**Kick-off: hollow-shaft joint motor module**

Builders of camera gimbals, lidar turntables and light robot joints ask us for a flat motor module with a hollow shaft, its angle sensing and drive electronics inside. They want to bolt it in, plug it in and run their own cables through the middle.

**What it must do**
- Give 1.0 N m continuously at 354 rpm, and 2.5 N m for 3 s.
- Hold 1 kg at 100 mm from a level axis, and carry 10 N on its output in any position.
- Turn endlessly, without lost motion when the load reverses.
- Know its angle at switch-on and resolve 0.05 degrees.
- Turn by hand when unpowered. It need not hold a load then.

**Room and mass**
- At most 90 mm across, 35 mm tall and 500 g.
- Pass a 25 mm cable loom with 1 mm clear all round.

**What it meets**
- Output side: the customer's part has a 34 mm spigot, 3 mm long, and four M3 screws on a 45 mm circle that enter 4.5 mm.
- Rear side: a flat bracket with four M3 screws on a 72 mm circle, standing 10 mm out of it. Plugs must therefore leave sideways.
- Supply: 24 V DC, 60 W continuous and 120 W for 3 s. The host has the stop button and takes back braking energy.
- Control: CAN, chained from module to module.

**Environment**
Indoors at 25 °C, with coarse dust but no water. The bracket sheds heat at 4 K/W. The case must stay under 70 °C at continuous torque.

**Business**
We plan 1,500 a year. It is a mid-priced product: cost matters, but not ahead of smooth running.

We are a small motion-products firm with machining, winding and assembly. Outside suppliers cover castings, mouldings, pressings, sheet metal, printed parts, coatings, electronics and catalogue components.

---

Heights are measured from the rear mounting face.

## What the loads ask

1 kg at 100 mm is 9.81 × 0.1 = 0.98 N m, so holding the payload uses nearly all the continuous torque. Acceleration must come from the 2.5 N m peak. With the axis upright, the same payload tips the rotor with about 1 N m. Output power is 1.0 N m × 37.1 rad/s = 37 W, which leaves 23 W of the supply for losses.

## Design decisions

**1. Drive the load directly.** A geared motor could be smaller. But 0.05 mm of tooth play at a 25 mm radius is 0.11 degrees of lost motion, more than the angle we must resolve. Direct drive has no tooth play and turns by hand.

**2. Put the rotor outside.** Torque grows with the square of the air-gap radius. An inner rotor in a 90 mm case, with a 1.5 mm wall and 10.6 mm of stator depth, has its gap at 32.9 mm. The outer rotor reaches 35.6 mm in a 79 mm case. At equal length the inner rotor gives (32.9/35.6)² = 85% of the torque, in a disc of 1.3 times the area, which would weigh about 500 g before it is lengthened. The 79 mm diameter leaves 1.8 mm of metal outside the bracket's screw holes.

**3. Let the loom choose the bearings.** The loom needs 27 mm. A 30 mm bearing with a 2 mm shaft wall leaves only 26 mm, so I take the 35 × 44 × 5 mm size and get a 31 mm bore. The upper bearing sits inside the stator and the lower one inside the winding's lower end. With both below the winding, the module would grow by about 12 mm, to 43 mm.

Their centres are 8 mm apart, so the tipping moment puts 1 N m / 8 mm = 125 N on each. The upper outer ring is bonded and the lower one slides. A wave spring squeezed by 0.6 mm preloads the pair with 155 N/mm × 0.6 mm = 93 N, well over the 10 N payload.

**4. Clamp the shaft stack without loading the balls.** A lock ring on an M34 × 0.5 thread clamps the encoder hub, both inner rings and a 3 mm spacer against the rotor cap. At 20 N m it pulls about 20 / (0.17 × 0.035) = 3.4 kN. The shaft's thinnest threaded section is about 120 mm², so it sees 28 MPa, low against 6061-T6's yield of at least 240 MPa.

**5. Choose poles for smoothness, then turns for 24 V.** 42 poles over 36 teeth give 252 cogging steps a turn, which should keep each one small. The stack is 30 sheets of 0.35 mm, 10.5 mm high, with a 0.4 mm air gap.

Each tooth has 26 turns, and twelve coils in series make 312 turns a phase. At an estimated 38 µWb a pole this gives 0.40 V s/rad between lines and 0.49 N m per ampere rms.
- At 354 rpm the motor generates 14.8 V. The warm winding drops about 5.5 V more, which leaves under 4 V for its inductance and the bridge, still to be calculated.
- Rated torque takes 2.1 A. The copper loses 3 × 2.1² × 0.9 Ω = 12 W cold, and about 14 W warm.
- Peak torque takes about 5.5 A with saturation: 82 W cold and an estimated 113 W at 120 °C.

**6. Send the heat down.** The stator is bonded to the base's aluminium tube. Heat runs through the base floor and rim into the cover, then the bracket. The bridge transistors press a silicone pad on a raised land of the cover. The pad is 2.5 mm thick, squeezed to 1.9 mm. Three thermistors in series, one on a coil of each phase, stop the drive at 120 °C.

**7. Read the angle around the bore.** The loom occupies the axis, so a magnet on the shaft's end is impossible. An optical disc would suffer from dust. A magnetic ring with tracks of 64 and 63 pole pairs gives one unique angle a turn. A sensor on the back of the driver board reads it across 0.4 mm. Each of the 64 periods spans 5.6 degrees, so 0.05 degrees needs only 113 steps in each.

**8. Keep wires off the moving joint.** The winding ends on a terminal board in the base floor. Its 14-pin plug drops through a window into the driver board, so there are no flying leads. Each phase has four 3 A contacts for 5.5 × √2 = 7.8 A at stall. Three sockets face a notch in the cover's side: one for power and two for the CAN chain. Braking energy returns by the power socket; over 28 V the bridge shorts the winding instead. Nothing electrical crosses to the rotor, so rotation is endless. There are no hoses.

**9. Keep dust out without drag.** Rubber seals would rub. The shaft ends in a recess of the cover with 0.4 mm all round, the rotor clears the base by 0.4 mm, and the bearings are shielded.

## Making 1,500 a year

- **Base, rear cover, rotor cap:** 6061-T6 turned from bar, then milled and anodised black. Castings would need tooling and still need these seats machined. The base's bearing and stator seats are cut in one chucking, which keeps the air gap even.
- **Yoke:** S235 tube, turned to a 1.5 mm wall and electrocoated. It closes the magnets' flux, which aluminium cannot.
- **Laminations:** 45,000 a year pay for a progressive die.
- **Coils:** enamelled copper, wound on the epoxy-coated stack.
- **Small turned parts:** aluminium spacer and encoder hub, brass lock ring, stainless side pin.
- **Thermal pad:** cut on a steel-rule die.
- **Boards:** FR4, with four layers for the driver.
- **Bought:** bearings, magnets, wave spring, encoder ring, electronic parts, dowels and screws.

## Assembly and service

1. Bond the dowels into the base. Screw in the terminal board with its plug, and bond the upper bearing.
2. Bond and coat the stack, wind it, splice the star point, add the thermistors and varnish.
3. Bond the stator on the tube and solder its five wire ends from above.
4. Bond the yoke to the cap, then the magnets to the yoke, spaced by the cap's comb.
5. Lower the rotor on a guide, because the magnets pull hard.
6. From below, fit the spacer, spring, lower bearing, encoder hub and lock ring.
7. Slide the driver board along its dowels onto the plug and screw it down.
8. Bond the side pin, stick the pad on the cover, and close the cover.
9. Run the motor and store the encoder's offset.

For service, the cover and then the board come off from below. The threadlocker is removable.

## Check against the brief

| Target | Verdict |
|---|---|
| 90 × 35 mm | Met: 79 × 31 mm |
| 500 g | Met by estimate: about 390 g; weigh the first units |
| Loom, 27 mm | Met: 31 mm |
| 1.0 N m at 354 rpm | To be tested; calculated to need about 20 V of the 24 V, before inductance and the bridge |
| 2.5 N m for 3 s | To be tested; only at standstill and low speed: hot, 120 − 113 = 7 W allow 27 rpm at most. Ask the buyer if that is enough |
| 1 kg at 100 mm | To be tested: 0.98 N m against 1.0, but one phase can run hottest at standstill |
| 10 N on the output | To be tested: the preload exceeds it, but the tilt is not known and must be calculated |
| Endless, no lost motion | Turning met: no stop, wire or gear. Tilting missed: the lower bearing's 0.02 mm sliding play over 8 mm gives 0.14 degrees; bond it too, under the spring's load |
| Angle at switch-on, 0.05 degrees | To be tested |
| Turns by hand | To be tested: no gear or brake, but cogging and bearing drag must be worked out |
| Smooth running | Not shown; it hangs on the same cogging |
| Customer's spigot and screws | Met: 34 mm recess 3.7 mm deep; thread 5.75 mm deep |
| Bracket, plugs sideways | Met: 10 mm screws engage 4 mm |
| 60 W and 120 W | 37 + 17 = 54 W rated; 113 W hot copper at peak; to be tested |
| CAN chain | Met: two sockets |
| Case under 70 °C | Missed by estimate: 71 °C. A longer stack, in the 4 mm of spare height, must cut the copper loss; to be tested |
| Coarse dust | To be tested |
| Mid-priced, 1,500 a year | Not costed; due before release |

The 17 W is the copper's 14 W plus an estimate for the core, the board and warm magnets. The case figure is 25 + 17 W × 2.7 K/W, with the bracket and the module's own surface, 0.012 m² at about 10 W/m²K, working together.

The trade-offs, some still open:
- Rated torque needs the bracket. Without it the winding can reach the thermistors' limit.
- Holding still can put two thirds of the copper loss in one phase, whose temperature I must still work out.
- The power socket carries 5 A a pole, all of which the peak uses. Its supplier must confirm this for 3 s, or it needs a larger one.
- The bearings stand close together, so tilt stiffness is modest.
- A pull that overcomes the spring can lift the rotor by up to 0.2 mm, where the spring lies flat.
- A bracket screw standing out more than 10.5 mm enters the motor, only 0.5 mm past the brief's length. Bosses on the base floor must close the holes.
- The encoder ring's sizes and the sensor's data must be checked with their suppliers before release.

design.py (build123d, millimetres) builds the pieces and their assembly, and ends with product, the parts list, where each made piece names the folder of its shop programs.

FILE: design.py
"""Hollow-shaft joint motor: a direct-drive outer rotor, 36 teeth and 42 poles, with encoder and driver."""
from math import atan2, cos, degrees, hypot, radians, sin

from build123d import *


# Outside
OUTER_D = 79
HEIGHT = 31
BORE_D = 31
PILOT_D = 34
PILOT_Z = 27.3
PILOT_CHAMFER = 0.8
LIP_Z = 30.2
LIP_CHAMFER = 0.4
YOKE_Z = 13
RUNNING_GAP = 0.4
BASE_TOP = YOKE_Z - RUNNING_GAP
SEAM_Z = 5
SEAM_EDGE = 0.1
SEAM_GAP = 0.05  # the cover bears on the face under its screws, and its rim stays clear
LEAD_IN = 0.3
OUTPUT_PCD = 45  # output flange: 4 x M3, ISO 261, blind; screws enter 4.5, and 5 at most
OUTPUT_THREAD = 3
OUTPUT_CORE = 2.5
OUTPUT_TAPPED = 5.75
OUTPUT_DRILLED = 6.5  # to a flat floor
OUTPUT_ANGLE = -32
NOTCH_ANGLE = 270
NOTCH_HALF = 18.5
NOTCH_R = 36
NOTCH_ROUND = 2
NOTCH_CORNER = 1.1  # the cutter's radius stays in the notch's two inner corners
PIN_D = 5.5
PIN_ANGLE = 230
PIN_FACE_R = 39.4
PIN_NOSE_R = 36.7  # centre of its round nose
PIN_SEAT_D = 5.6

# Bearings 6707 ZZ, 35 x 44 x 5, on an h6 journal, in H7 seats; the upper outer ring is bonded, the lower one slides
BEARING_BORE = 35
BEARING_D = 44
BEARING_W = 5
INNER_RING_D = 37.8
OUTER_RING_BORE = 41.2
BALLS = 24
BALL_D = 2.4
BALL_PCD = (BEARING_BORE + BEARING_D) / 2
JOURNAL_D = BEARING_BORE - 0.01
SEAT_D = BEARING_D + 0.02
LOWER_BEARING_Z = 10
UPPER_BEARING_Z = 18
SHOULDER_Z = UPPER_BEARING_Z + BEARING_W
SHOULDER_D = 37.6
SPACER_Z = LOWER_BEARING_Z + BEARING_W
SPACER_BORE = BEARING_BORE + 0.1

# A wave spring of 155 N/mm pushes the outer rings apart with 90 N; a harder pull lays it flat after 0.2
SPRING_D = 43.6
SPRING_BORE = 40
SPRING_T = 0.4
SPRING_WAVES = 6
SPRING_FREE = 1.2
SPRING_FITTED = 0.6
SPRING_SEAT_Z = SPACER_Z + SPRING_FITTED

# Underside of the rotor
HUB_D = 52
HUB_STEP_Z = 26.2
HUB_NOSE_D = 49.2  # it turns inside the stator's bore
HUB_Z = 23.5
PLATE_Z = 29
YOKE_BORE = 76
SPIGOT_D = YOKE_BORE - 0.05  # bonded; the aluminium takes up this play as it warms
SPIGOT_BORE = 72.4
POLES = 42
MAGNET_W = 4.2
MAGNET_L = 12
MAGNET_BORE = 72
MAGNET_TOP = 26.4
COMB_GAP = MAGNET_W + 0.08
BOND_LINE = 0.04
JOURNAL_END_Z = 8.1
JOURNAL_LEAD_IN = 0.5
LOCK_THREAD = 34  # M34 x 0.5
LOCK_PITCH = 0.5
THREAD_TOP = 7.4
THREAD_Z = 2.6
FLAT_R = 16.5  # a flat across the thread clocks the encoder hub
FLAT_TOP = 8.4
SHAFT_END_D = 32.8
SHAFT_END_Z = 1.4

# The lock ring, at 20 N m, clamps encoder hub, inner rings and spacer to the cap's shoulder with 3.4 kN
LOCK_D = 38.5
LOCK_Z = 3
LOCK_TOP = 7
LOCK_SLOT_W = 4
LOCK_SLOT_DEPTH = 1.2

# Encoder: a ring of 64 and 63 pole pairs, 1.28 a pole, faces a nonius sensor on the back of the board
SENSOR_R = 24.3  # midway between the two tracks
SENSOR_ANGLE = 325
SENSOR_W = 5
SENSOR_H = 0.9
ENCODER_D = 56
ENCODER_BORE = 39
ENCODER_T = 1.2
ENCODER_Z = 7.3  # 0.4 over the sensor
ENCODER_TOP = ENCODER_Z + ENCODER_T
ENCODER_SEAT_D = ENCODER_BORE - BOND_LINE
ENCODER_ROOM_D = ENCODER_D + 2 * RUNNING_GAP
ENCODER_ROOM_Z = ENCODER_TOP + 0.5
FLANGE_D = 43.2
FLANGE_TOP = 9.5
FLANGE_BORE = BEARING_BORE + 0.04
WEB_TOP = 7.8
WEB_PLAY = 0.04

# Stator
TEETH = 36
AIR_GAP = 0.4
STATOR_D = MAGNET_BORE - 2 * AIR_GAP
STATOR_BORE = 50
STATOR_Z = 15.1
STATOR_ANGLE = 95  # the first tooth, and the key under it
SHEET_T = 0.35
SHEETS = 30  # pressed and bonded to 10.8 at most, to clear the rotor's hub; one sheet less if the strip runs thick
STACK = SHEETS * SHEET_T
TOOTH_W = 2.2
TOOTH_ROOT = 26.8
TOOTH_NECK = 34.6
SHOE_W = 4.6
SHOE_RISE = 0.3
SLOT_CORNER = 0.2
KEY_R = 24.7  # a dowel lies in a groove of the tube and a notch of the stack
KEY_Z = 13
KEYWAY_D = 2.05
KEY_NOTCH_D = 2.2
INSULATION = 0.1
END_INSULATION = 0.3
COPPER_D = 0.5
WIRE_D = 0.55  # over the enamel
LAYERS = 2
LAYER_TURNS = 13
WINDING = "VUuwWVvuUWwv"  # the phase of each tooth, three times round; small letters are connected in reverse
COIL_R = 27
COIL_WINDOW = TOOTH_W + 2 * INSULATION
COIL_W = COIL_WINDOW + 2 * LAYERS * WIRE_D
COIL_BOTTOM = STATOR_Z - COIL_W / 2

# Inside of base and cover
TUBE_D = STATOR_BORE - 0.1  # bonded slip fit
TUBE_BORE = 41
TUBE_FOOT_D = 53
FLOOR_TOP = 10.5
FLOOR_Z = 7.8
JOINT_Z = 6  # the face that board and cover are screwed to
REGISTER_D = 76.6
COVER_SPIGOT_D = REGISTER_D - 0.08
ROOM_R = 33
BAY_R = 37.3
BAY_ANGLES = (0, 90, 180)
BAY_CORNER = 2.5
SOCKET_BAY_R = 35.2
COVER_FLOOR = 1.3
COVER_LAND_Z = 2.1
COVER_LIP_D = 38
LABYRINTH_D = SHAFT_END_D + 2 * RUNNING_GAP
LABYRINTH_Z = SHAFT_END_Z - RUNNING_GAP
WINDOW_LEAD_IN = 1
SILL_Z = 0.9
SILL_R = 28
MOUNT_PCD = 72  # rear flange: 4 x M3, ISO 261; screws enter 9 to 10.5 from the rear face
MOUNT_ANGLE = 30
MOUNT_THREAD = 3
MOUNT_CLEAR = 3.4
COVER_PCD = 71
COVER_ANGLE = 60
COVER_THREAD = 2.5
COVER_CLEAR = 2.9
COVER_SCREW_L = 10
COVER_HEAD_D = 5.6  # ISO 10642
HEAD_SUNK = 0.1

# Driver board; all its parts but the angle sensor and the motor socket face the cover
BOARD_T = 1.2
BOARD_Z = JOINT_Z - BOARD_T
BOARD_BORE = 40
BOARD_PLAY = 0.4
BOARD_EAR_HALF = 17.8
BOARD_SCREWS = ((30.3, 60), (34.2, 180), (30.3, 300))  # radius and angle; uneven, so the board fits one way only
BOARD_THREAD = 2
BOARD_CLEAR = 2.2
BOARD_SCREW_L = 5
BOSS_D = 5
BOSS_L = 10.6
DOWELS = ((34.7, 168), (34.7, 348))  # in a slot and a hole of the board; they place the angle sensor and lead the motor socket in
DOWEL_D = 2  # ISO 2338 m6
DOWEL_L = 8
DOWEL_SEAT_D = DOWEL_D + 0.03  # reamed, bonded slip fit
DOWEL_CLEAR = DOWEL_D + 0.1
DOWEL_SLOT_L = DOWEL_D + 0.5
BRIDGE_ANGLES = (126, 147, 168)
MOSFET_RADII = (30.2, 25.9)  # high side, low side
MOSFET_W = 3.3
MOSFET_H = 0.8
PAD_RADII = (23.8, 32.4)
PAD_HALF = 27
PAD_CORNER = 1
PAD_T = 2.5  # squeezed to 1.9 under the MOSFETs

# Sockets in the notch: Molex Pico-SPOX, 1.5 mm pitch, side entry
SOCKET_PITCH = 1.5
SOCKET_H = 3.5
SOCKET_DEPTH = 4.8
SOCKET_WALL = 0.7
SOCKET_STEP = 12.7  # degrees

# The winding ends on a terminal board in the base's floor; the board's plug points down into the driver's socket
TERMINAL_T = 0.8
TERMINAL_Z = 9.5
TERMINAL_TOP = TERMINAL_Z + TERMINAL_T
TERMINAL_Y = 29.5  # its straight inner edge
TERMINAL_HALF = 26
TERMINAL_PLAY = 0.1
TERMINAL_CORNER = 2.1
TERMINAL_SCREWS = ((35, 68.2), (35, 111.8))
TERMINAL_SCREW_L = 4
LAND_R = 36.2  # outside the stator, where an iron reaches from above
LAND_ANGLES = {"U": 101, "V": 94, "PTC": 88.5, "GND": 84.5, "W": 79}
PLUG_Y = 32.1
PLUG_PITCH = 2
PLUG_NETS = [*"UUUUVVVV", "GND", "PTC", *"WWWW"]
PLUG_COLUMNS = len(PLUG_NETS) // 2
PLUG_PIN = 0.5
PLUG_HOLE = 0.8
PLUG_BODY = 1
PLUG_POST = 2.2
PLUG_TAIL = 1.4
PLUG_WINDOW = (18, 5.2)
MOTOR_SOCKET = (14.4, 4, 2.2)
THERMISTOR = (2.4, 2.4, 0.8)
THERMISTOR_R = 31
THERMISTOR_TEETH = (2, -1, -3)  # a coil of U, of V and of W
SENSE_LEAD_D = 0.5
SENSE_LEAD_Z = 11.6
SPLICE = (4.4, 1.6, 1.2)
SPLICE_R = 31.4
JUMPER_R = 28.4
JUMPER_BEND = 1.8

ON_FLOOR = (Align.CENTER, Align.CENTER, Align.MIN)


def polar(radius, angle):
    return radius * cos(radians(angle)), radius * sin(radians(angle))


def turned_by(point, angle):
    c, s = polar(1, angle)
    return point[0] * c - point[1] * s, point[0] * s + point[1] * c


def on_board(angle):
    """The board lies face down, so its own angles run the other way."""
    return 180 - angle


def half_section(corners):
    """Half of a turned section, from corners (diameter, z) or (diameter, z, chamfer)."""
    with BuildSketch(Plane.XZ) as section:
        with BuildLine():
            Polyline([(c[0] / 2, c[1]) for c in corners], close=True)
        make_face()
        for d, z, size in (c for c in corners if len(c) == 3):
            chamfer(section.vertices().sort_by_distance((d / 2, z, 0))[0], size)
    return section.sketch


def sector(inner, outer, middle, half, corner=0):
    """Part of a ring, half degrees to each side of its middle."""
    with BuildSketch() as shape:
        Circle(outer)
        Circle(inner, mode=Mode.SUBTRACT)
        Polygon((0, 0), polar(2 * outer, middle - half), polar(2 * outer, middle + half), align=None, mode=Mode.INTERSECT)
        if corner:
            fillet(shape.vertices(), corner)
    return shape.sketch


def board_room():
    """The room round the board; the thick wall between its bays takes the screws and the side pin."""
    with BuildSketch() as room:
        Circle(ROOM_R)
        for angle in BAY_ANGLES:
            add(sector(SILL_R, BAY_R, angle, NOTCH_HALF, BAY_CORNER))
    return room.sketch


def base_pocket():
    """The relief over the board, less the three bosses that carry it."""
    with BuildSketch() as pocket:
        add(board_room())
        add(sector(SILL_R, SOCKET_BAY_R, NOTCH_ANGLE, NOTCH_HALF, BAY_CORNER))
        for radius, angle in BOARD_SCREWS:
            with Locations(polar(radius + BOSS_D / 2, angle)):
                SlotOverall(BOSS_L, BOSS_D, rotation=angle, mode=Mode.SUBTRACT)
            fillet(pocket.vertices().sort_by_distance((*polar(radius + BOSS_D / 2, angle), 0))[:2], BAY_CORNER)
    return pocket.sketch


def cover_pocket():
    """The cover's floor, less the dust lip and the land under the thermal pad."""
    with BuildSketch() as pocket:
        add(board_room())
        Circle(COVER_LIP_D / 2, mode=Mode.SUBTRACT)
        add(sector(BORE_D / 2, OUTER_D / 2, BRIDGE_ANGLES[1], PAD_HALF), mode=Mode.SUBTRACT)
        fillet(pocket.vertices(Select.LAST), BAY_CORNER)
    return pocket.sketch


def cover_outline():
    """The cover from below, with the notch for the plugs."""
    with BuildSketch() as outline:
        Circle(OUTER_D / 2)
        add(sector(NOTCH_R, OUTER_D, NOTCH_ANGLE, NOTCH_HALF), mode=Mode.SUBTRACT)
        for radius, size in ((OUTER_D / 2, NOTCH_ROUND), (NOTCH_R, NOTCH_CORNER)):
            for side in (-1, 1):
                fillet(outline.vertices().sort_by_distance((*polar(radius, NOTCH_ANGLE + side * NOTCH_HALF), 0))[0], size)
    return outline.sketch


def socket_window():
    return sector(SILL_R, OUTER_D / 2 + BAY_CORNER, NOTCH_ANGLE, NOTCH_HALF, BAY_CORNER)


def terminal_pocket(play=0):
    """The terminal board's seat, against the base's rim."""
    with BuildSketch() as pocket:
        add(sector(SILL_R, YOKE_BORE / 2, 90, TERMINAL_HALF))
        Rectangle(OUTER_D, 2 * TERMINAL_Y, mode=Mode.SUBTRACT)
        fillet(pocket.vertices(), TERMINAL_CORNER)
        if play:
            offset(amount=-play)
    return pocket.sketch


def plug_window():
    with BuildSketch() as window, Locations((0, PLUG_Y)):
        SlotOverall(*PLUG_WINDOW)
    return window.sketch


def web_hole():
    """The encoder hub's hole, which follows the shaft's thread and its flat."""
    with BuildSketch() as hole:
        Circle(LOCK_THREAD / 2 + WEB_PLAY)
        split(bisect_by=Plane.YZ.offset(FLAT_R + WEB_PLAY), keep=Keep.BOTTOM)
        fillet(hole.edges().filter_by(GeomType.LINE).vertices(), BAY_CORNER)
    return hole.sketch


def slot_corners():
    """Corners (x, y, radius) of the winding slot that follows the tooth on +x."""
    flank = [(TOOTH_ROOT, TOOTH_W / 2, SLOT_CORNER), (TOOTH_NECK, TOOTH_W / 2, SLOT_CORNER),
             (TOOTH_NECK + SHOE_RISE, SHOE_W / 2, SLOT_CORNER), (STATOR_D / 2 + 0.6, SHOE_W / 2, SLOT_CORNER)]
    return flank + [(*turned_by((x, -y), 360 / TEETH), r) for x, y, r in reversed(flank)]


def pin_seat():
    """Plan of the side pin's round-ended seat, at the pin's angle, and the half of it that is revolved."""
    with BuildSketch() as plan:
        with Locations((PIN_NOSE_R + PIN_SEAT_D / 2, 0)):
            SlotCenterToCenter(PIN_SEAT_D, PIN_SEAT_D)
    with BuildSketch() as half:
        add(plan.sketch)
        split(bisect_by=Plane.XZ)
    place = Location((0, 0, SEAM_Z), PIN_ANGLE)
    return place * plan.sketch, place * half.sketch, Axis((0, 0, SEAM_Z), (*polar(1, PIN_ANGLE), 0))


def make_rotor_cap():
    with BuildPart() as cap:
        revolve(half_section([
            (BORE_D, SHAFT_END_Z, LEAD_IN), (SHAFT_END_D, SHAFT_END_Z, LEAD_IN), (SHAFT_END_D, THREAD_Z),
            (LOCK_THREAD, THREAD_Z, LEAD_IN), (LOCK_THREAD, JOURNAL_END_Z), (JOURNAL_D, JOURNAL_END_Z + JOURNAL_LEAD_IN),
            (JOURNAL_D, SHOULDER_Z), (SHOULDER_D, SHOULDER_Z), (SHOULDER_D, HUB_Z), (HUB_NOSE_D, HUB_Z),
            (HUB_NOSE_D, HUB_STEP_Z), (HUB_D, HUB_STEP_Z), (HUB_D, PLATE_Z),
            (SPIGOT_BORE, PLATE_Z), (SPIGOT_BORE, SHOULDER_Z), (SPIGOT_D, SHOULDER_Z, LEAD_IN), (SPIGOT_D, LIP_Z),
            (OUTER_D, LIP_Z, SEAM_EDGE), (OUTER_D, HEIGHT, LIP_CHAMFER),
            (PILOT_D, HEIGHT, PILOT_CHAMFER), (PILOT_D, PILOT_Z), (BORE_D, PILOT_Z, LEAD_IN)]), Axis.Z)
        with Locations((FLAT_R, 0, 0)):
            Box(LOCK_THREAD, LOCK_THREAD, FLAT_TOP, align=(Align.MIN, Align.CENTER, Align.MIN), mode=Mode.SUBTRACT)
        # A comb in the spigot's end, with a lead-in to each gap, spaces the magnets and holds them upright
        flank = [(COMB_GAP / 2 + LEAD_IN, SHOULDER_Z), (COMB_GAP / 2, SHOULDER_Z + LEAD_IN), (COMB_GAP / 2, MAGNET_TOP)]
        with BuildSketch(Plane.YZ.offset(MAGNET_BORE / 2)):
            Polygon(*flank, *[(-y, z) for y, z in reversed(flank)], align=None)
        gap = extrude(amount=(YOKE_BORE - MAGNET_BORE) / 2, mode=Mode.PRIVATE)
        with PolarLocations(0, POLES):
            add(gap, mode=Mode.SUBTRACT)
        with Locations((0, 0, HEIGHT)), PolarLocations(OUTPUT_PCD / 2, 4):
            CounterSinkHole(OUTPUT_THREAD / 2, OUTPUT_THREAD / 2 + LEAD_IN, OUTPUT_TAPPED, 90)
            Hole(OUTPUT_CORE / 2, OUTPUT_DRILLED)
    return cap.part


def make_yoke():
    with BuildPart() as yoke:
        revolve(half_section([(YOKE_BORE, YOKE_Z, LEAD_IN), (OUTER_D, YOKE_Z, SEAM_EDGE),
                              (OUTER_D, LIP_Z, SEAM_EDGE), (YOKE_BORE, LIP_Z, LEAD_IN)]), Axis.Z)
    return yoke.part


def make_magnet():
    with BuildPart() as magnet:
        with BuildSketch():
            with Locations((-MAGNET_BORE / 2, 0)):
                Circle(YOKE_BORE / 2 - BOND_LINE)
                Circle(MAGNET_BORE / 2, mode=Mode.SUBTRACT)
            Rectangle(MAGNET_L, MAGNET_W, mode=Mode.INTERSECT)
        extrude(amount=-MAGNET_L)
        chamfer(magnet.edges().filter_by(Axis.X), LEAD_IN)
    return magnet.part


def make_base():
    _, seat, pin_axis = pin_seat()
    with BuildPart() as base:
        revolve(half_section([
            (SEAT_D, ENCODER_ROOM_Z, LEAD_IN), (ENCODER_ROOM_D, ENCODER_ROOM_Z), (ENCODER_ROOM_D, JOINT_Z),
            (REGISTER_D, JOINT_Z), (REGISTER_D, SEAM_Z, LEAD_IN), (OUTER_D, SEAM_Z, SEAM_EDGE),
            (OUTER_D, BASE_TOP, SEAM_EDGE), (YOKE_BORE, BASE_TOP), (YOKE_BORE, FLOOR_TOP), (TUBE_FOOT_D, FLOOR_TOP),
            (TUBE_FOOT_D, STATOR_Z), (TUBE_D, STATOR_Z), (TUBE_D, SHOULDER_Z, LEAD_IN), (SEAT_D, SHOULDER_Z, LEAD_IN),
            (SEAT_D, UPPER_BEARING_Z), (TUBE_BORE, UPPER_BEARING_Z),
            (TUBE_BORE, SPRING_SEAT_Z), (SEAT_D, SPRING_SEAT_Z)]), Axis.Z)
        with BuildSketch(Plane.XY.offset(JOINT_Z)):
            add(base_pocket())
        extrude(amount=FLOOR_Z - JOINT_Z, mode=Mode.SUBTRACT)
        # Keyway for the stator
        with Locations((*polar(KEY_R, STATOR_ANGLE), SHOULDER_Z)):
            Hole(KEYWAY_D / 2, SHOULDER_Z - KEY_Z)
        # Seat of the terminal board, and the window for its plug
        for floor, outline in ((TERMINAL_Z, terminal_pocket()), (FLOOR_Z, plug_window())):
            with BuildSketch(Plane.XY.offset(floor)):
                add(outline)
            extrude(amount=FLOOR_TOP - floor, mode=Mode.SUBTRACT)
        revolve(seat, pin_axis, mode=Mode.SUBTRACT)
        with PolarLocations(MOUNT_PCD / 2, 4, MOUNT_ANGLE):
            Hole(MOUNT_THREAD / 2)
        with PolarLocations(COVER_PCD / 2, 4, COVER_ANGLE):
            Hole(COVER_THREAD / 2)
        with Locations([polar(*screw) for screw in BOARD_SCREWS + TERMINAL_SCREWS]):
            Hole(BOARD_THREAD / 2)
        with Locations([(*polar(*dowel), FLOOR_TOP) for dowel in DOWELS]):
            CounterSinkHole(DOWEL_SEAT_D / 2, DOWEL_D / 2 + LEAD_IN, counter_sink_angle=90)
    return base.part


def make_rear_cover():
    seat_plan, seat, pin_axis = pin_seat()
    rim_z = SEAM_Z - SEAM_GAP
    with BuildPart() as cover:
        revolve(half_section([
            (BORE_D, 0, LEAD_IN), (OUTER_D, 0, LEAD_IN), (OUTER_D, rim_z, SEAM_EDGE), (COVER_SPIGOT_D, rim_z),
            (COVER_SPIGOT_D, JOINT_Z, LEAD_IN), (2 * ROOM_R, JOINT_Z), (2 * ROOM_R, COVER_LAND_Z),
            (LABYRINTH_D, COVER_LAND_Z, LEAD_IN), (LABYRINTH_D, LABYRINTH_Z), (BORE_D, LABYRINTH_Z, LEAD_IN)]), Axis.Z)
        with BuildSketch():
            Circle(OUTER_D / 2)
            add(cover_outline(), mode=Mode.SUBTRACT)
        extrude(amount=JOINT_Z, mode=Mode.SUBTRACT)
        for floor, outline in ((COVER_LAND_Z, board_room()), (COVER_FLOOR, cover_pocket()), (SILL_Z, socket_window())):
            with BuildSketch(Plane.XY.offset(floor)):
                add(outline)
            extrude(amount=JOINT_Z, mode=Mode.SUBTRACT)
        # The window's walls are chamfered to pass the sockets
        for side in (-1, 1):
            with BuildSketch(Plane.YZ.rotated((0, 0, NOTCH_ANGLE + side * NOTCH_HALF))), Locations((0, JOINT_Z)):
                RegularPolygon(WINDOW_LEAD_IN, 4)
            extrude(amount=OUTER_D / 2, mode=Mode.SUBTRACT)
        revolve(seat, pin_axis, mode=Mode.SUBTRACT)
        extrude(seat_plan, PIN_SEAT_D, mode=Mode.SUBTRACT)
        with PolarLocations(MOUNT_PCD / 2, 4, MOUNT_ANGLE), Locations(Rot(180, 0, 0)):
            CounterSinkHole(MOUNT_CLEAR / 2, MOUNT_CLEAR / 2 + LEAD_IN, counter_sink_angle=90)
        with PolarLocations(COVER_PCD / 2, 4, COVER_ANGLE), Locations(Rot(180, 0, 0)):
            CounterSinkHole(COVER_CLEAR / 2, COVER_HEAD_D / 2 + HEAD_SUNK, counter_sink_angle=90)
    return cover.part


def make_side_pin():
    shank = PIN_FACE_R - PIN_NOSE_R
    with BuildPart() as pin:
        Cylinder(PIN_D / 2, shank, align=ON_FLOOR)
        chamfer(pin.edges().sort_by(Axis.Z)[0], 2 * SEAM_EDGE)
        with Locations((0, 0, shank)):
            Sphere(PIN_D / 2, arc_size1=0, align=ON_FLOOR)
    return pin.part


def make_lock_ring():
    with BuildPart() as ring:
        revolve(half_section([(LOCK_THREAD, LOCK_Z, SEAM_EDGE), (LOCK_D, LOCK_Z, SEAM_EDGE),
                              (LOCK_D, LOCK_TOP, LEAD_IN), (LOCK_THREAD, LOCK_TOP, SEAM_EDGE)]), Axis.Z)
        # Four slots take a castle socket
        with Locations((0, 0, LOCK_Z)), PolarLocations((LOCK_THREAD + LOCK_D) / 4, 4):
            Box(LOCK_SLOT_W, LOCK_SLOT_W, LOCK_SLOT_DEPTH, align=ON_FLOOR, mode=Mode.SUBTRACT)
    return ring.part


def make_encoder_hub():
    with BuildPart() as hub:
        revolve(half_section([
            (SHAFT_END_D, LOCK_TOP), (ENCODER_SEAT_D, LOCK_TOP, LEAD_IN), (ENCODER_SEAT_D, ENCODER_TOP), (FLANGE_D, ENCODER_TOP),
            (FLANGE_D, FLANGE_TOP, SEAM_EDGE), (SHOULDER_D, FLANGE_TOP), (SHOULDER_D, LOWER_BEARING_Z),
            (FLANGE_BORE, LOWER_BEARING_Z, LEAD_IN), (FLANGE_BORE, WEB_TOP), (SHAFT_END_D, WEB_TOP)]), Axis.Z)
        extrude(web_hole(), WEB_TOP, mode=Mode.SUBTRACT)
    return hub.part


def make_encoder_ring():
    """The steel ring and its magnetised rubber face as one solid"""
    with BuildPart() as ring:
        Cylinder(ENCODER_D / 2, ENCODER_T, align=ON_FLOOR)
        Hole(ENCODER_BORE / 2)
        chamfer(ring.edges().filter_by(GeomType.CIRCLE), 2 * SEAM_EDGE)
    return ring.part


def make_bearing_spacer():
    with BuildPart() as spacer:
        revolve(half_section([(SPACER_BORE, SPACER_Z, LEAD_IN), (INNER_RING_D, SPACER_Z, SEAM_EDGE),
                              (INNER_RING_D, UPPER_BEARING_Z, SEAM_EDGE), (SPACER_BORE, UPPER_BEARING_Z, LEAD_IN)]), Axis.Z)
    return spacer.part


def make_wave_spring():
    """One waved turn of flat wire with a gap, at its free height, about z = 0."""
    steps, rise = 8, (SPRING_FREE - SPRING_T) / 2
    with BuildPart() as spring:
        for k in range(steps * SPRING_WAVES):
            with BuildSketch(Plane.XZ.rotated((0, 0, (k + 0.5) * 360 / steps / SPRING_WAVES))):
                with Locations(((SPRING_D + SPRING_BORE) / 4, rise * sin(radians((k + 0.5) * 360 / steps)))):
                    Rectangle((SPRING_D - SPRING_BORE) / 2, SPRING_T)
        loft()
    return spring.part


def make_bearing_inner():
    with BuildPart() as ring:
        revolve(half_section([(BEARING_BORE, 0, LEAD_IN), (INNER_RING_D, 0),
                              (INNER_RING_D, BEARING_W), (BEARING_BORE, BEARING_W, LEAD_IN)]), Axis.Z)
        with Locations((0, 0, BEARING_W / 2)):
            Torus(BALL_PCD / 2, BALL_D / 2 + 0.02, mode=Mode.SUBTRACT)
    return ring.part


def make_bearing_outer():
    """The outer ring, its balls and its two shields as one solid"""
    shield_bore, sunk, behind = INNER_RING_D + 0.2, 0.3, 0.5
    shield = [(OUTER_RING_BORE, behind), (shield_bore, behind), (shield_bore, sunk), (OUTER_RING_BORE, sunk), (OUTER_RING_BORE, 0)]
    with BuildPart() as ring:
        revolve(half_section([*shield, (BEARING_D, 0, LEAD_IN), (BEARING_D, BEARING_W, LEAD_IN),
                              *[(d, BEARING_W - z) for d, z in reversed(shield)]]), Axis.Z)
        with Locations((0, 0, BEARING_W / 2)), PolarLocations(BALL_PCD / 2, BALLS):
            Sphere(BALL_D / 2)
    return ring.part


def winding_slot():
    with BuildSketch() as slot:
        Polygon(*[corner[:2] for corner in slot_corners()], align=None)
        fillet(slot.vertices(), SLOT_CORNER)
    return slot.sketch


def make_lamination():
    with BuildPart() as sheet:
        with BuildSketch():
            Circle(STATOR_D / 2)
            Circle(STATOR_BORE / 2, mode=Mode.SUBTRACT)
            with Locations((KEY_R, 0)):
                Circle(KEY_NOTCH_D / 2, mode=Mode.SUBTRACT)
            with PolarLocations(0, TEETH):
                add(winding_slot(), mode=Mode.SUBTRACT)
        extrude(amount=SHEET_T)
    return sheet.part


def make_slot_insulation():
    """The epoxy coat that lines the slots and covers the ends of the teeth."""
    slot = winding_slot()
    with BuildSketch() as lined_slot:
        offset(slot, -INSULATION)
    with BuildPart() as coat:
        for opening, beyond, mode in ((lined_slot.sketch, END_INSULATION, Mode.ADD), (slot, 0, Mode.SUBTRACT)):
            with BuildSketch(Plane.XY.offset(-beyond)):
                Circle(TOOTH_NECK + SHOE_RISE)
                Circle(TUBE_FOOT_D / 2 + BOND_LINE, mode=Mode.SUBTRACT)
                with PolarLocations(0, TEETH):
                    add(opening, mode=Mode.SUBTRACT)
            extrude(amount=STACK + 2 * beyond, mode=mode)
    return coat.part


def coil_strands():
    """Where the wire runs along the tooth's flanks, (y, z) in winding order: one layer outward, the next back."""
    last = 2 * LAYER_TURNS
    layers = (range(last), [last, *range(last - 2, -1, -1)])
    return [((-1) ** k * (COIL_WINDOW / 2 + (layer + 0.5) * WIRE_D), (step + 1) * WIRE_D / 2)
            for layer, steps in enumerate(layers) for k, step in enumerate(steps)]


def make_coil():
    """One wire, wound round one tooth; it begins and ends at +x, under the stack."""
    strands = coil_strands()
    with BuildPart() as coil:
        with BuildLine() as path:
            for k, strand in enumerate(strands):
                way = -(-1) ** k
                Line((-way * STACK / 2, *strand), (way * STACK / 2, *strand))
                if strand is not strands[-1]:
                    TangentArc((way * STACK / 2, *strand), (way * STACK / 2, *strands[k + 1]), tangent=(way, 0, 0))
        with BuildSketch(Plane.YZ.offset(STACK / 2)), Locations(strands[0]):
            Circle(COPPER_D / 2)
        sweep(path=path.line)
    return coil.part


def make_terminal_board():
    with BuildPart() as board:
        extrude(terminal_pocket(TERMINAL_PLAY), TERMINAL_T)
        with Locations([polar(*screw) for screw in TERMINAL_SCREWS]):
            Hole(BOARD_CLEAR / 2)
        with Locations((0, PLUG_Y)), GridLocations(PLUG_PITCH, PLUG_PITCH, PLUG_COLUMNS, 2):
            Hole(PLUG_HOLE / 2)
    return board.part


def make_thermal_pad():
    with BuildPart() as pad:
        extrude(sector(*PAD_RADII, 0, PAD_HALF, PAD_CORNER), PAD_T)
    return pad.part


def make_driver_board():
    corner = 1
    with BuildPart() as board:
        with BuildSketch() as outline:
            Circle(ROOM_R - BOARD_PLAY)
            for angle in BAY_ANGLES:
                add(sector(SILL_R, BAY_R - BOARD_PLAY, angle, BOARD_EAR_HALF, BAY_CORNER))
            add(sector(SILL_R, NOTCH_R, NOTCH_ANGLE, BOARD_EAR_HALF, corner / 2))
            fillet([v for v in outline.vertices() if abs(Vector(v).length - ROOM_R + BOARD_PLAY) < 0.01], corner)
            with PolarLocations(DOWELS[0][0], 1, on_board(DOWELS[0][1])):
                SlotOverall(DOWEL_SLOT_L, DOWEL_CLEAR, mode=Mode.SUBTRACT)
        extrude(amount=BOARD_T)
        Hole(BOARD_BORE / 2)
        for places, size in ((BOARD_SCREWS, BOARD_CLEAR), (DOWELS[1:], DOWEL_CLEAR)):
            with Locations([polar(radius, on_board(angle)) for radius, angle in places]):
                Hole(size / 2)
    return board.part


def make_socket(ways):
    """Side-entry header on z = 0, its mouth at x = 0 facing +x; the cut-back roof keys the plug."""
    width, skin, back, blade = (ways + 1) * SOCKET_PITCH, 0.4, 1.2, 0.4
    from_mouth = (Align.MAX, Align.CENTER, Align.MIN)
    with BuildPart() as socket:
        Box(SOCKET_DEPTH, width, SOCKET_H, align=from_mouth)
        with Locations((0, 0, skin)):
            Box(SOCKET_DEPTH - back, width - 2 * SOCKET_WALL, SOCKET_H - 2 * skin, align=from_mouth, mode=Mode.SUBTRACT)
            Box(SOCKET_DEPTH / 2, width - 2 * SOCKET_WALL, SOCKET_H, align=from_mouth, mode=Mode.SUBTRACT)
        with Locations((-back, 0, (SOCKET_H - blade) / 2)), GridLocations(0, SOCKET_PITCH, 1, ways):
            Box(SOCKET_DEPTH - back, blade, blade, align=from_mouth)
        with Locations((-SOCKET_DEPTH, 0, 0)), GridLocations(0, SOCKET_PITCH, 1, ways):
            Box(back, blade, blade / 2, align=from_mouth)
    return socket.part


def make_motor_plug():
    """Pin header; its body hangs under z = 0."""
    with BuildPart() as plug:
        with Locations((0, 0, -PLUG_BODY)):
            Box(PLUG_COLUMNS * PLUG_PITCH, 2 * PLUG_PITCH, PLUG_BODY, align=ON_FLOOR)
        with Locations((0, 0, -PLUG_BODY - PLUG_POST)), GridLocations(PLUG_PITCH, PLUG_PITCH, PLUG_COLUMNS, 2):
            Box(PLUG_PIN, PLUG_PIN, PLUG_POST + PLUG_BODY + PLUG_TAIL, align=ON_FLOOR)
        chamfer(plug.edges().group_by(Axis.Z)[0], SEAM_EDGE)
    return plug.part


def make_motor_socket():
    with BuildPart() as socket:
        Box(*MOTOR_SOCKET, align=ON_FLOOR)
        with GridLocations(PLUG_PITCH, PLUG_PITCH, PLUG_COLUMNS, 2):
            Box(PLUG_PIN, PLUG_PIN, MOTOR_SOCKET[2], align=ON_FLOOR, mode=Mode.SUBTRACT)
        chamfer(socket.faces().sort_by(Axis.Z)[-1].inner_wires().edges(), LEAD_IN)
    return socket.part


def make_package(length, width, height):
    """The moulded body of a small electric part."""
    with BuildPart() as package:
        Box(length, width, height, align=ON_FLOOR)
        chamfer(package.edges().group_by(Axis.Z)[-1], SEAM_EDGE)
    return package.part


def make_dowel():
    with BuildPart() as dowel:
        Cylinder(DOWEL_D / 2, DOWEL_L, align=ON_FLOOR)
        chamfer(dowel.edges().filter_by(GeomType.CIRCLE), DOWEL_D / 10)
    return dowel.part


def make_board_screw():
    head_d, key = 3.8, 1.5  # ISO 4762 M2
    with BuildPart() as screw:
        revolve(half_section([(0, -BOARD_SCREW_L), (BOARD_THREAD, -BOARD_SCREW_L, 0.24), (BOARD_THREAD, 0), (head_d, 0),
                              (head_d, BOARD_THREAD, 0.15), (0, BOARD_THREAD)]), Axis.Z)
        with BuildSketch(Plane.XY.offset(BOARD_THREAD)):
            RegularPolygon(key / 2, 6, major_radius=False)
        extrude(amount=-1.1, mode=Mode.SUBTRACT)
    return screw.part


def make_terminal_screw():
    head_d, head_h, recess = 4, 1.6, (2, 0.5)  # ISO 7045 M2
    with BuildPart() as screw:
        revolve(half_section([(0, -TERMINAL_SCREW_L), (BOARD_THREAD, -TERMINAL_SCREW_L, 0.24), (BOARD_THREAD, 0), (head_d, 0),
                              (head_d, head_h, 0.8), (0, head_h)]), Axis.Z)
        with BuildSketch(Plane.XY.offset(head_h)):
            Rectangle(*recess)
            Rectangle(*recess, rotation=90)
        extrude(amount=-1.1, mode=Mode.SUBTRACT)
    return screw.part


def make_cover_screw():
    key = 1.5  # ISO 10642 M2.5
    with BuildPart() as screw:
        revolve(half_section([(0, -COVER_SCREW_L), (COVER_THREAD, -COVER_SCREW_L, 0.25),
                              (COVER_THREAD, (COVER_THREAD - COVER_HEAD_D) / 2), (COVER_HEAD_D, 0), (0, 0)]), Axis.Z)
        with BuildSketch():
            RegularPolygon(key / 2, 6, major_radius=False)
        extrude(amount=-1.1, mode=Mode.SUBTRACT)
    return screw.part


def tooth_angle(tooth):
    return STATOR_ANGLE + tooth * 360 / TEETH


def hanging(radius, angle, z):
    """The place of a part that hangs under z, its x pointing outward."""
    return Location((*polar(radius, angle), z), angle) * Rot(180, 0, 0)


def wire_point(radius, angle, z, out=0, along=0, up=0):
    return ["base", [*polar(radius, angle), z], [*turned_by((out, along), angle), up]]


def coil_tail(tooth, leaving, level):
    """The wire between a coil's end and its bend into a level under the coils: its angle, and its points in order."""
    forward = WINDING[tooth % len(WINDING)].isupper()
    aside, out = coil_strands()[-1 if leaving == forward else 0]
    angle, up = tooth_angle(tooth) + degrees(atan2(aside, COIL_R + out)), -1 if leaving else 1
    points = [wire_point(COIL_R, angle, level + JUMPER_BEND, up=up), wire_point(hypot(aside, COIL_R + out), angle, STATOR_Z, up=up)]
    return angle, points[::up]


def from_land(net):
    """A wire's tinned end, lying on its land of the terminal board and pointing inward."""
    return wire_point(LAND_R, LAND_ANGLES[net], TERMINAL_TOP + WIRE_D / 2, out=-1)


def phase_wires(phase, teeth, level, star):
    """One phase's winding wire: from its land to the first coil, from coil to coil, and from the last to the star splice."""
    under_coils = COIL_BOTTOM - WIRE_D
    angle, tail = coil_tail(teeth[0], False, under_coils)
    halfway = wire_point(THERMISTOR_R + 1, (LAND_ANGLES[phase] + angle) / 2, under_coils, out=-1, along=(angle - LAND_ANGLES[phase]) / 8)
    runs = [[from_land(phase), halfway, wire_point(COIL_R + JUMPER_BEND, angle, under_coils, out=-1), *tail]]
    bend = degrees(JUMPER_BEND / COIL_R)
    for tooth, following in zip(teeth, [*teeth[1:], None]):
        start, run = coil_tail(tooth, True, level)
        if following is None:
            end, z = tooth_angle(star), COIL_BOTTOM - SPLICE[2] / 2
            tail = [wire_point(SPLICE_R - SPLICE[0] / 2, end, z, out=1, along=1 if end > start else -1)]
        else:
            end, tail = coil_tail(following, False, level)
        if end - start > 3 * 360 / TEETH:
            run.append(wire_point(COIL_R + WIRE_D, start + bend, level, out=0.3, along=1))
            run += [wire_point(JUMPER_R, start + (end - start) * k / 4, level, along=1) for k in (1, 2, 3)]
            if following is not None:
                run.append(wire_point(COIL_R + WIRE_D, end - bend, level, out=-0.3, along=1))
        elif tooth != star:
            way = 1 if end > start else -1
            run.append(wire_point(COIL_R, start + way * 180 / TEETH, level, along=way))
        runs.append(run + tail)
    return [{"d": WIRE_D, "finish": "copper", "through": run} for run in runs]


def thermistor_wires():
    """The three thermistors in series, between two lands of the terminal board."""
    angles, bead_z = [tooth_angle(tooth) for tooth in THERMISTOR_TEETH], COIL_BOTTOM - THERMISTOR[2]
    outer, inner = THERMISTOR_R + SENSE_LEAD_D, THERMISTOR_R - SENSE_LEAD_D
    runs = [[wire_point(inner, start, bead_z, along=-1, up=-0.2), wire_point(inner, (start + end) / 2, SENSE_LEAD_Z, along=-1),
             wire_point(inner, end, bead_z, along=-1, up=0.2)] for start, end in ((a - 1, b + 1) for a, b in zip(angles, angles[1:]))]
    for net, end, way in (("PTC", angles[0], 1), ("GND", angles[-1], -1)):
        start = LAND_ANGLES[net] + way * degrees(JUMPER_BEND / outer)
        runs.append([from_land(net), wire_point(outer + JUMPER_BEND, LAND_ANGLES[net], SENSE_LEAD_Z, out=-1),
                     *[wire_point(outer, angle, SENSE_LEAD_Z, along=way) for angle in (start, (start + end) / 2)],
                     wire_point(outer, end, bead_z, along=way, up=0.2)])
    return [{"d": SENSE_LEAD_D, "finish": "white plastic", "through": run} for run in runs]


def copies(name, count):
    return [f"{name}-{k + 1}" for k in range(count)]

if __name__ == "__main__":
    lamination, coil, magnet = make_lamination(), make_coil(), make_magnet()
    bearing_inner, bearing_outer = make_bearing_inner(), make_bearing_outer()
    mosfet, bus_socket = make_package(MOSFET_W, MOSFET_W, MOSFET_H), make_socket(3)
    board_screw, cover_screw, dowel = make_board_screw(), make_cover_screw(), make_dowel()
    terminal_screw, thermistor = make_terminal_screw(), make_package(*THERMISTOR)
    rotor = Rot(0, 0, OUTPUT_ANGLE)
    poles = [rotor * Rot(0, 0, k * 360 / POLES) * Pos(MAGNET_BORE / 2, 0, MAGNET_TOP) for k in range(POLES)]
    star_tooth = TEETH - 4

    assembly = Compound(children=[
        Location() * make_base(),  # Base-1
        Location() * make_rear_cover(),  # Rear cover-1
        Location((*polar(PIN_FACE_R, PIN_ANGLE), SEAM_Z), PIN_ANGLE) * Rot(0, -90, 0) * make_side_pin(),  # Side pin-1
        rotor * make_rotor_cap(),  # Rotor cap-1
        rotor * make_yoke(),  # Yoke-1
        *[place * magnet for place in poles[0::2]],  # North magnet
        *[place * magnet for place in poles[1::2]],  # South magnet
        *[Pos(0, 0, z) * bearing_outer for z in (LOWER_BEARING_Z, UPPER_BEARING_Z)],  # Bearing outer ring
        *[Pos(0, 0, z) * bearing_inner for z in (LOWER_BEARING_Z, UPPER_BEARING_Z)],  # Bearing inner ring
        Location() * make_bearing_spacer(),  # Bearing spacer-1
        Pos(0, 0, SPACER_Z + SPRING_FITTED / 2) * make_wave_spring(),  # Wave spring-1
        rotor * make_encoder_hub(),  # Encoder hub-1
        rotor * make_lock_ring(),  # Lock ring-1
        Pos(0, 0, ENCODER_Z) * make_encoder_ring(),  # Encoder ring-1
        *[Location((0, 0, STATOR_Z + k * SHEET_T), STATOR_ANGLE) * lamination for k in range(SHEETS)],  # Stator lamination
        Location((0, 0, STATOR_Z), STATOR_ANGLE) * make_slot_insulation(),  # Slot insulation-1
        *[Rot(0, 0, tooth_angle(k)) * Pos(COIL_R, 0, STATOR_Z + STACK / 2) * Rot(0, 90, 0) * coil for k in range(TEETH)],  # Stator coil
        hanging(SPLICE_R, tooth_angle(star_tooth), COIL_BOTTOM) * make_package(*SPLICE),  # Star splice-1
        *[hanging(THERMISTOR_R, tooth_angle(tooth), COIL_BOTTOM) * thermistor for tooth in THERMISTOR_TEETH],  # Thermistor
        Pos(*polar(KEY_R, STATOR_ANGLE), KEY_Z) * dowel,  # Stator dowel-1
        Pos(0, 0, TERMINAL_Z) * make_terminal_board(),  # Terminal board-1
        *[Pos(*polar(*place), TERMINAL_TOP) * terminal_screw for place in TERMINAL_SCREWS],  # Terminal board screw
        Location((0, 0, COVER_LAND_Z), BRIDGE_ANGLES[1]) * make_thermal_pad(),  # Thermal pad-1
        Pos(0, 0, JOINT_Z) * Rot(0, 180, 0) * make_driver_board(),  # Driver board-1
        *[hanging(radius, angle, BOARD_Z) * mosfet for angle in BRIDGE_ANGLES for radius in MOSFET_RADII],  # MOSFET
        Location((*polar(SENSOR_R, SENSOR_ANGLE), JOINT_Z), SENSOR_ANGLE) * make_package(SENSOR_W, SENSOR_W, SENSOR_H),  # Angle sensor-1
        hanging(NOTCH_R, NOTCH_ANGLE, BOARD_Z) * make_socket(4),  # Power socket-1
        *[hanging(NOTCH_R, NOTCH_ANGLE + side * SOCKET_STEP, BOARD_Z) * bus_socket for side in (-1, 1)],  # Bus socket
        Pos(0, PLUG_Y, JOINT_Z) * make_motor_socket(),  # Motor socket-1
        Pos(0, PLUG_Y, TERMINAL_Z) * make_motor_plug(),  # Motor plug-1
        *[Pos(*polar(*place), FLOOR_TOP - DOWEL_L) * dowel for place in DOWELS],  # Board dowel
        *[hanging(radius, angle, BOARD_Z) * board_screw for radius, angle in BOARD_SCREWS],  # Board screw
        *[hanging(COVER_PCD / 2, COVER_ANGLE + 90 * k, HEAD_SUNK) * cover_screw for k in range(4)],  # Cover screw
    ])

    sheets, coils = copies("Stator lamination", SHEETS), copies("Stator coil", TEETH)
    norths, souths = copies("North magnet", POLES // 2), copies("South magnet", POLES // 2)
    on_front, on_back = [*copies("MOSFET", 6), "Power socket-1", *copies("Bus socket", 2)], ["Angle sensor-1", "Motor socket-1"]
    thermistors, terminal_screws = copies("Thermistor", 3), copies("Terminal board screw", 2)
    above, below = [0, 0, 1], [0, 0, -1]

    # Each phase runs from the terminal board through twelve coils in series to the star splice.
    first_teeth = {"U": [1, 2], "V": [0, -1], "W": [-2, -3]}
    winding_wires, winding_order = [], []
    for tier, phase in enumerate("UVW", 1):
        teeth = first_teeth[phase] + [k for k in range(3, star_tooth + 1) if WINDING[k % len(WINDING)].upper() == phase]
        winding_order += teeth
        winding_wires += phase_wires(phase, teeth, COIL_BOTTOM - tier * WIRE_D, star_tooth)

    product = {
        "name": "MG-H79-31 hollow-shaft joint motor module",
        "yearly": 1500,
        "pieces": {
            "Base": {"folder": "base", "material": "aluminium 6061-T6", "finish": "#2b2e33 anodised"},
            "Rear cover": {"folder": "rear_cover", "material": "aluminium 6061-T6", "finish": "#2b2e33 anodised"},
            "Side pin": {"folder": "side_pin", "material": "stainless steel 303", "finish": "stainless steel"},
            "Rotor cap": {"folder": "rotor_cap", "material": "aluminium 6061-T6", "finish": "#2b2e33 anodised", "threads": [
                {"male": True, "d": LOCK_THREAD, "pitch": LOCK_PITCH, "from": [0, 0, THREAD_Z], "to": [0, 0, THREAD_TOP]}]},
            # The yoke's paint is an electrocoat
            "Yoke": {"folder": "yoke", "material": "mild steel S235", "finish": "#2b2e33 paint"},
            "Lock ring": {"folder": "lock_ring", "material": "brass C360", "finish": "brass", "threads": [
                {"male": False, "d": LOCK_THREAD, "pitch": LOCK_PITCH, "from": [0, 0, LOCK_TOP], "to": [0, 0, LOCK_Z]}]},
            "Bearing spacer": {"folder": "bearing_spacer", "material": "aluminium 6061-T6", "finish": "aluminium"},
            "Encoder hub": {"folder": "encoder_hub", "material": "aluminium 6061-T6", "finish": "aluminium"},
            # The phosphate film insulates each sheet from the next
            "Stator lamination": {"folder": "stator_lamination", "material": "electrical steel M270-35A", "finish": "steel"},
            "Stator coil": {"folder": "stator_coil", "material": "copper", "finish": "copper", "flexible": True},
            "Terminal board": {"folder": "terminal_board", "material": "FR4", "finish": "green plastic"},
            # The pad is soft ceramic-filled silicone of 3 W/m K
            "Thermal pad": {"folder": "thermal_pad", "material": "silicone", "finish": "#7fa6c8 rubber"},
            "Driver board": {"folder": "driver_board", "material": "FR4", "finish": "green plastic"},
            "North magnet": {"bought": "arc magnet N42SH 12 x 4.2 x 2, north inside, end marked", "material": "NdFeB", "finish": "nickel", "grams": 0.74},
            "South magnet": {"bought": "arc magnet N42SH 12 x 4.2 x 2, south inside", "material": "NdFeB", "finish": "nickel", "grams": 0.74},
            "Encoder ring": {"bought": "axial nonius ring magnet 56 x 39 x 1.2, 64/63 pole pairs, ferrite on steel, 125 C", "material": "steel", "finish": "blackened steel", "grams": 9},
            "Wave spring": {"bought": "bearing preload wave spring washer 43.6 x 40 x 0.4, free height 1.2, 90 N at 0.6", "material": "spring steel", "finish": "steel", "grams": 0.7, "flexible": True},
            "Bearing outer ring": {"bought": "ball bearing 6707 ZZ 35 x 44 x 5", "material": "bearing steel", "finish": "steel", "grams": 9},
            "Bearing inner ring": {"bought": "ball bearing 6707 ZZ 35 x 44 x 5", "material": "bearing steel", "finish": "steel", "grams": 6},
            "Slot insulation": {"bought": "epoxy resin coating powder, class F", "material": "epoxy resin", "finish": "#2f8f6a plastic"},
            "Star splice": {"bought": "insulated splice terminal for three magnet wires", "material": "brass", "finish": "white plastic", "grams": 0.05},
            "Thermistor": {"bought": "PTC thermistor 120 C, one bead of a DIN 44082 triplet", "material": "epoxy", "finish": "black plastic", "grams": 0.02},
            "MOSFET": {"bought": "MOSFET CSD18543Q3A 60 V 35 A", "material": "epoxy", "finish": "black plastic", "grams": 0.03},
            "Angle sensor": {"bought": "off-axis nonius encoder chip iC-MU 5 V, DFN16", "material": "epoxy", "finish": "black plastic", "grams": 0.07},
            "Power socket": {"bought": "connector Molex Pico-SPOX 87438-0443, 4 ways, 2 x 2.5 A a pole", "material": "nylon", "finish": "white plastic", "grams": 0.15},
            "Bus socket": {"bought": "connector Molex Pico-SPOX 87438-0343, 3 ways", "material": "nylon", "finish": "white plastic", "grams": 0.12},
            "Motor socket": {"bought": "connector socket 2 x 7, 2 mm pitch, 2.2 high, 3 A a contact, 125 C", "material": "nylon", "finish": "black plastic", "grams": 0.3},
            "Motor plug": {"bought": "connector pin header 2 x 7, 2 mm pitch, 3 A a contact, 125 C", "material": "nylon", "finish": "black plastic", "grams": 0.2},
            "Board dowel": {"bought": f"ISO2338 {DOWEL_D}x{DOWEL_L}"},
            "Stator dowel": {"bought": f"ISO2338 {DOWEL_D}x{DOWEL_L}"},
            "Terminal board screw": {"bought": f"ISO7045 M{BOARD_THREAD}x{TERMINAL_SCREW_L}"},
            "Board screw": {"bought": f"ISO4762 M{BOARD_THREAD}x{BOARD_SCREW_L}"},
            "Cover screw": {"bought": f"ISO10642 M{COVER_THREAD}x{COVER_SCREW_L}"},
        },
        "bodies": {
            "base": ["Base-1"],
            "rotor": ["Rotor cap-1", "Yoke-1", *norths, *souths, *copies("Bearing inner ring", 2), "Bearing spacer-1", "Encoder hub-1", "Encoder ring-1", "Lock ring-1"],
        },
        "joins": [
            ["Yoke-1", "Rotor cap-1", "glue"],  # against the lip; the magnets key it to the cap's comb
            *[[pole, "Yoke-1", "glue"] for pole in norths + souths],
            ["Lock ring-1", "Rotor cap-1", "glue"],  # removable threadlocker
            *[[screw, "Base-1", "glue"] for screw in copies("Board screw", 3) + copies("Cover screw", 4) + terminal_screws],  # removable threadlocker
            ["Encoder ring-1", "Encoder hub-1", "glue"],
            ["Bearing outer ring-2", "Base-1", "glue"],  # retaining compound
            *[[sheet, under, "glue"] for sheet, under in zip(sheets[1:], sheets)],
            *[[sheet, "Base-1", "glue"] for sheet in sheets[:int((SHOULDER_Z - STATOR_Z) / SHEET_T)]],
            ["Slot insulation-1", sheets[-1], "glue"],  # fused to the whole stack
            *[[winding, "Slot insulation-1", "glue"] for winding in coils],  # impregnating varnish
            ["Star splice-1", coils[star_tooth], "glue"],
            *[[bead, coils[tooth], "glue"] for bead, tooth in zip(thermistors, THERMISTOR_TEETH)],
            ["Side pin-1", "Base-1", "glue"],
            *[[pin, "Base-1", "glue"] for pin in [*copies("Board dowel", 2), "Stator dowel-1"]],  # retaining compound
            ["Thermal pad-1", "Rear cover-1", "glue"],  # it clings by its own tack
            *[[part, "Driver board-1", "solder"] for part in on_front + on_back],
            ["Motor plug-1", "Terminal board-1", "solder"],
        ],
        "joints": [{"name": "J1", "type": "hinge", "on": "base", "moves": "rotor", "at": [0, 0, UPPER_BEARING_Z], "axis": above}],
        # 312 turns a phase give 0.40 V s/rad and 0.49 N m an ampere rms; 0.9 ohm a phase; 550 rpm unloaded.
        "drives": [{"joint": "J1", "by": [sheets[SHEETS // 2], norths[0]], "rated": 1.0, "peak": 2.5, "speed": 354 * 6, "brake": False}],
        "tools": [{"on": "Rotor cap-1", "at": [0, 0, HEIGHT], "payload_kg": 1}],
        # 24 V: by the power socket, a fast 5 A fuse and a MOSFET that blocks a reversed supply; 2.5 A rated, 5 A at most.
        # The surge diode clamps at 42 V, under the 50 V of the ceramic capacitors.
        # The host has the stop button and takes the braking energy; over 28 V the bridge shorts the winding, which takes it instead.
        # 5 V: from the board's step-down converter; 0.06 A for the angle sensor and its memory, and the 3.3 V rail.
        # 3.3 V: from a linear regulator; 0.12 A for processor and CAN transceiver.
        # Motor: DRV8323 and six MOSFETs, by the motor plug and the terminal board; 2.1 A rms rated, 5.5 A rms peak,
        # which at standstill is 7.8 A in one phase, on four contacts of 3 A each.
        # Thermistors: one a phase, in series, by two more contacts to a comparator that stops the PWM without the firmware.
        # Encoder: the angle sensor is on the board and speaks SPI; its Hall pairs are differential, so stray fields cancel.
        # CAN goes in and out by the two bus sockets. There is no brake or fan, and no wire crosses the joint.
        "cables": winding_wires + thermistor_wires(),
        "order": [
            {"put": ["Base-1"]},
            {"put": [*copies("Board dowel", 2), "Stator dowel-1"], "from": above, "travel": 25},
            {"group": "terminals", "steps": [{"put": ["Terminal board-1"]}, {"put": ["Motor plug-1"], "from": below, "travel": 10}]},
            {"put": ["@terminals"], "from": above, "travel": 25},
            {"put": terminal_screws, "from": above, "travel": 25},
            {"put": ["Bearing outer ring-2", "Bearing inner ring-2"], "from": above, "travel": 20},
            {"group": "stator", "steps": [
                {"put": sheets[:1]},
                *[{"put": [sheet], "from": above, "travel": 10} for sheet in sheets[1:]],
                {"put": ["Slot insulation-1"], "in_place": "poured"},  # sprayed on as powder and fused
                *[{"put": [coils[tooth]], "in_place": "wound"} for tooth in winding_order],
                {"put": ["Star splice-1", *thermistors], "from": below, "travel": 10}]},
            {"put": ["@stator"], "from": above, "travel": 25},  # then its five wire ends are soldered to their lands
            {"group": "rotor", "steps": [
                {"put": ["Rotor cap-1"]},
                {"put": ["Yoke-1"], "from": below, "travel": 30},
                {"put": norths, "from": below, "travel": 25},
                {"put": souths, "from": below, "travel": 25}]},
            {"put": ["@rotor"], "from": above, "travel": 35},
            {"put": ["Bearing spacer-1"], "from": below, "travel": 25},
            {"put": ["Wave spring-1"], "from": below, "travel": 25},
            {"put": ["Bearing outer ring-1", "Bearing inner ring-1"], "from": below, "travel": 20},
            {"group": "encoder", "steps": [{"put": ["Encoder hub-1"]}, {"put": ["Encoder ring-1"], "from": below, "travel": 10}]},
            {"put": ["@encoder"], "from": below, "travel": 15},
            {"put": ["Lock ring-1"], "from": below, "travel": 15},
            {"group": "board", "steps": [
                {"put": ["Driver board-1"]},
                {"put": on_back, "from": above, "travel": 10},
                *[{"put": [part], "from": below, "travel": 10} for part in on_front]]},
            {"put": ["@board"], "from": below, "travel": 20},  # along its dowels, onto the motor plug
            {"put": copies("Board screw", 3), "from": below, "travel": 15},
            {"put": ["Side pin-1"], "from": below, "travel": 12},
            {"group": "cover", "steps": [{"put": ["Rear cover-1"]}, {"put": ["Thermal pad-1"], "from": above, "travel": 10}]},
            {"put": ["@cover"], "from": below, "travel": 20},
            {"put": copies("Cover screw", 4), "from": below, "travel": 15},
        ],
        "show": [
            {"move": {"J1": 90}, "seconds": 1},
            {"move": {"J1": -45}, "seconds": 1.2},
            {"move": {"J1": 0}, "seconds": 0.8},
            {"move": {"J1": 720}, "seconds": 3, "steady": True},
        ],
        "carries": [{"on": ["Rotor cap-1"], "newtons": 10}],
        "spec": {
            "size": [OUTER_D, OUTER_D, HEIGHT],
            "grams": 390,
            "volts": 24,
            "watts": 60,
            "mates": [["Rotor cap-1", f"PCD {OUTPUT_PCD}"], ["Base-1", f"PCD {MOUNT_PCD}"]],
            "loads": [{"joint": "J1", "newton_metres": 2.5}],
        },
    }
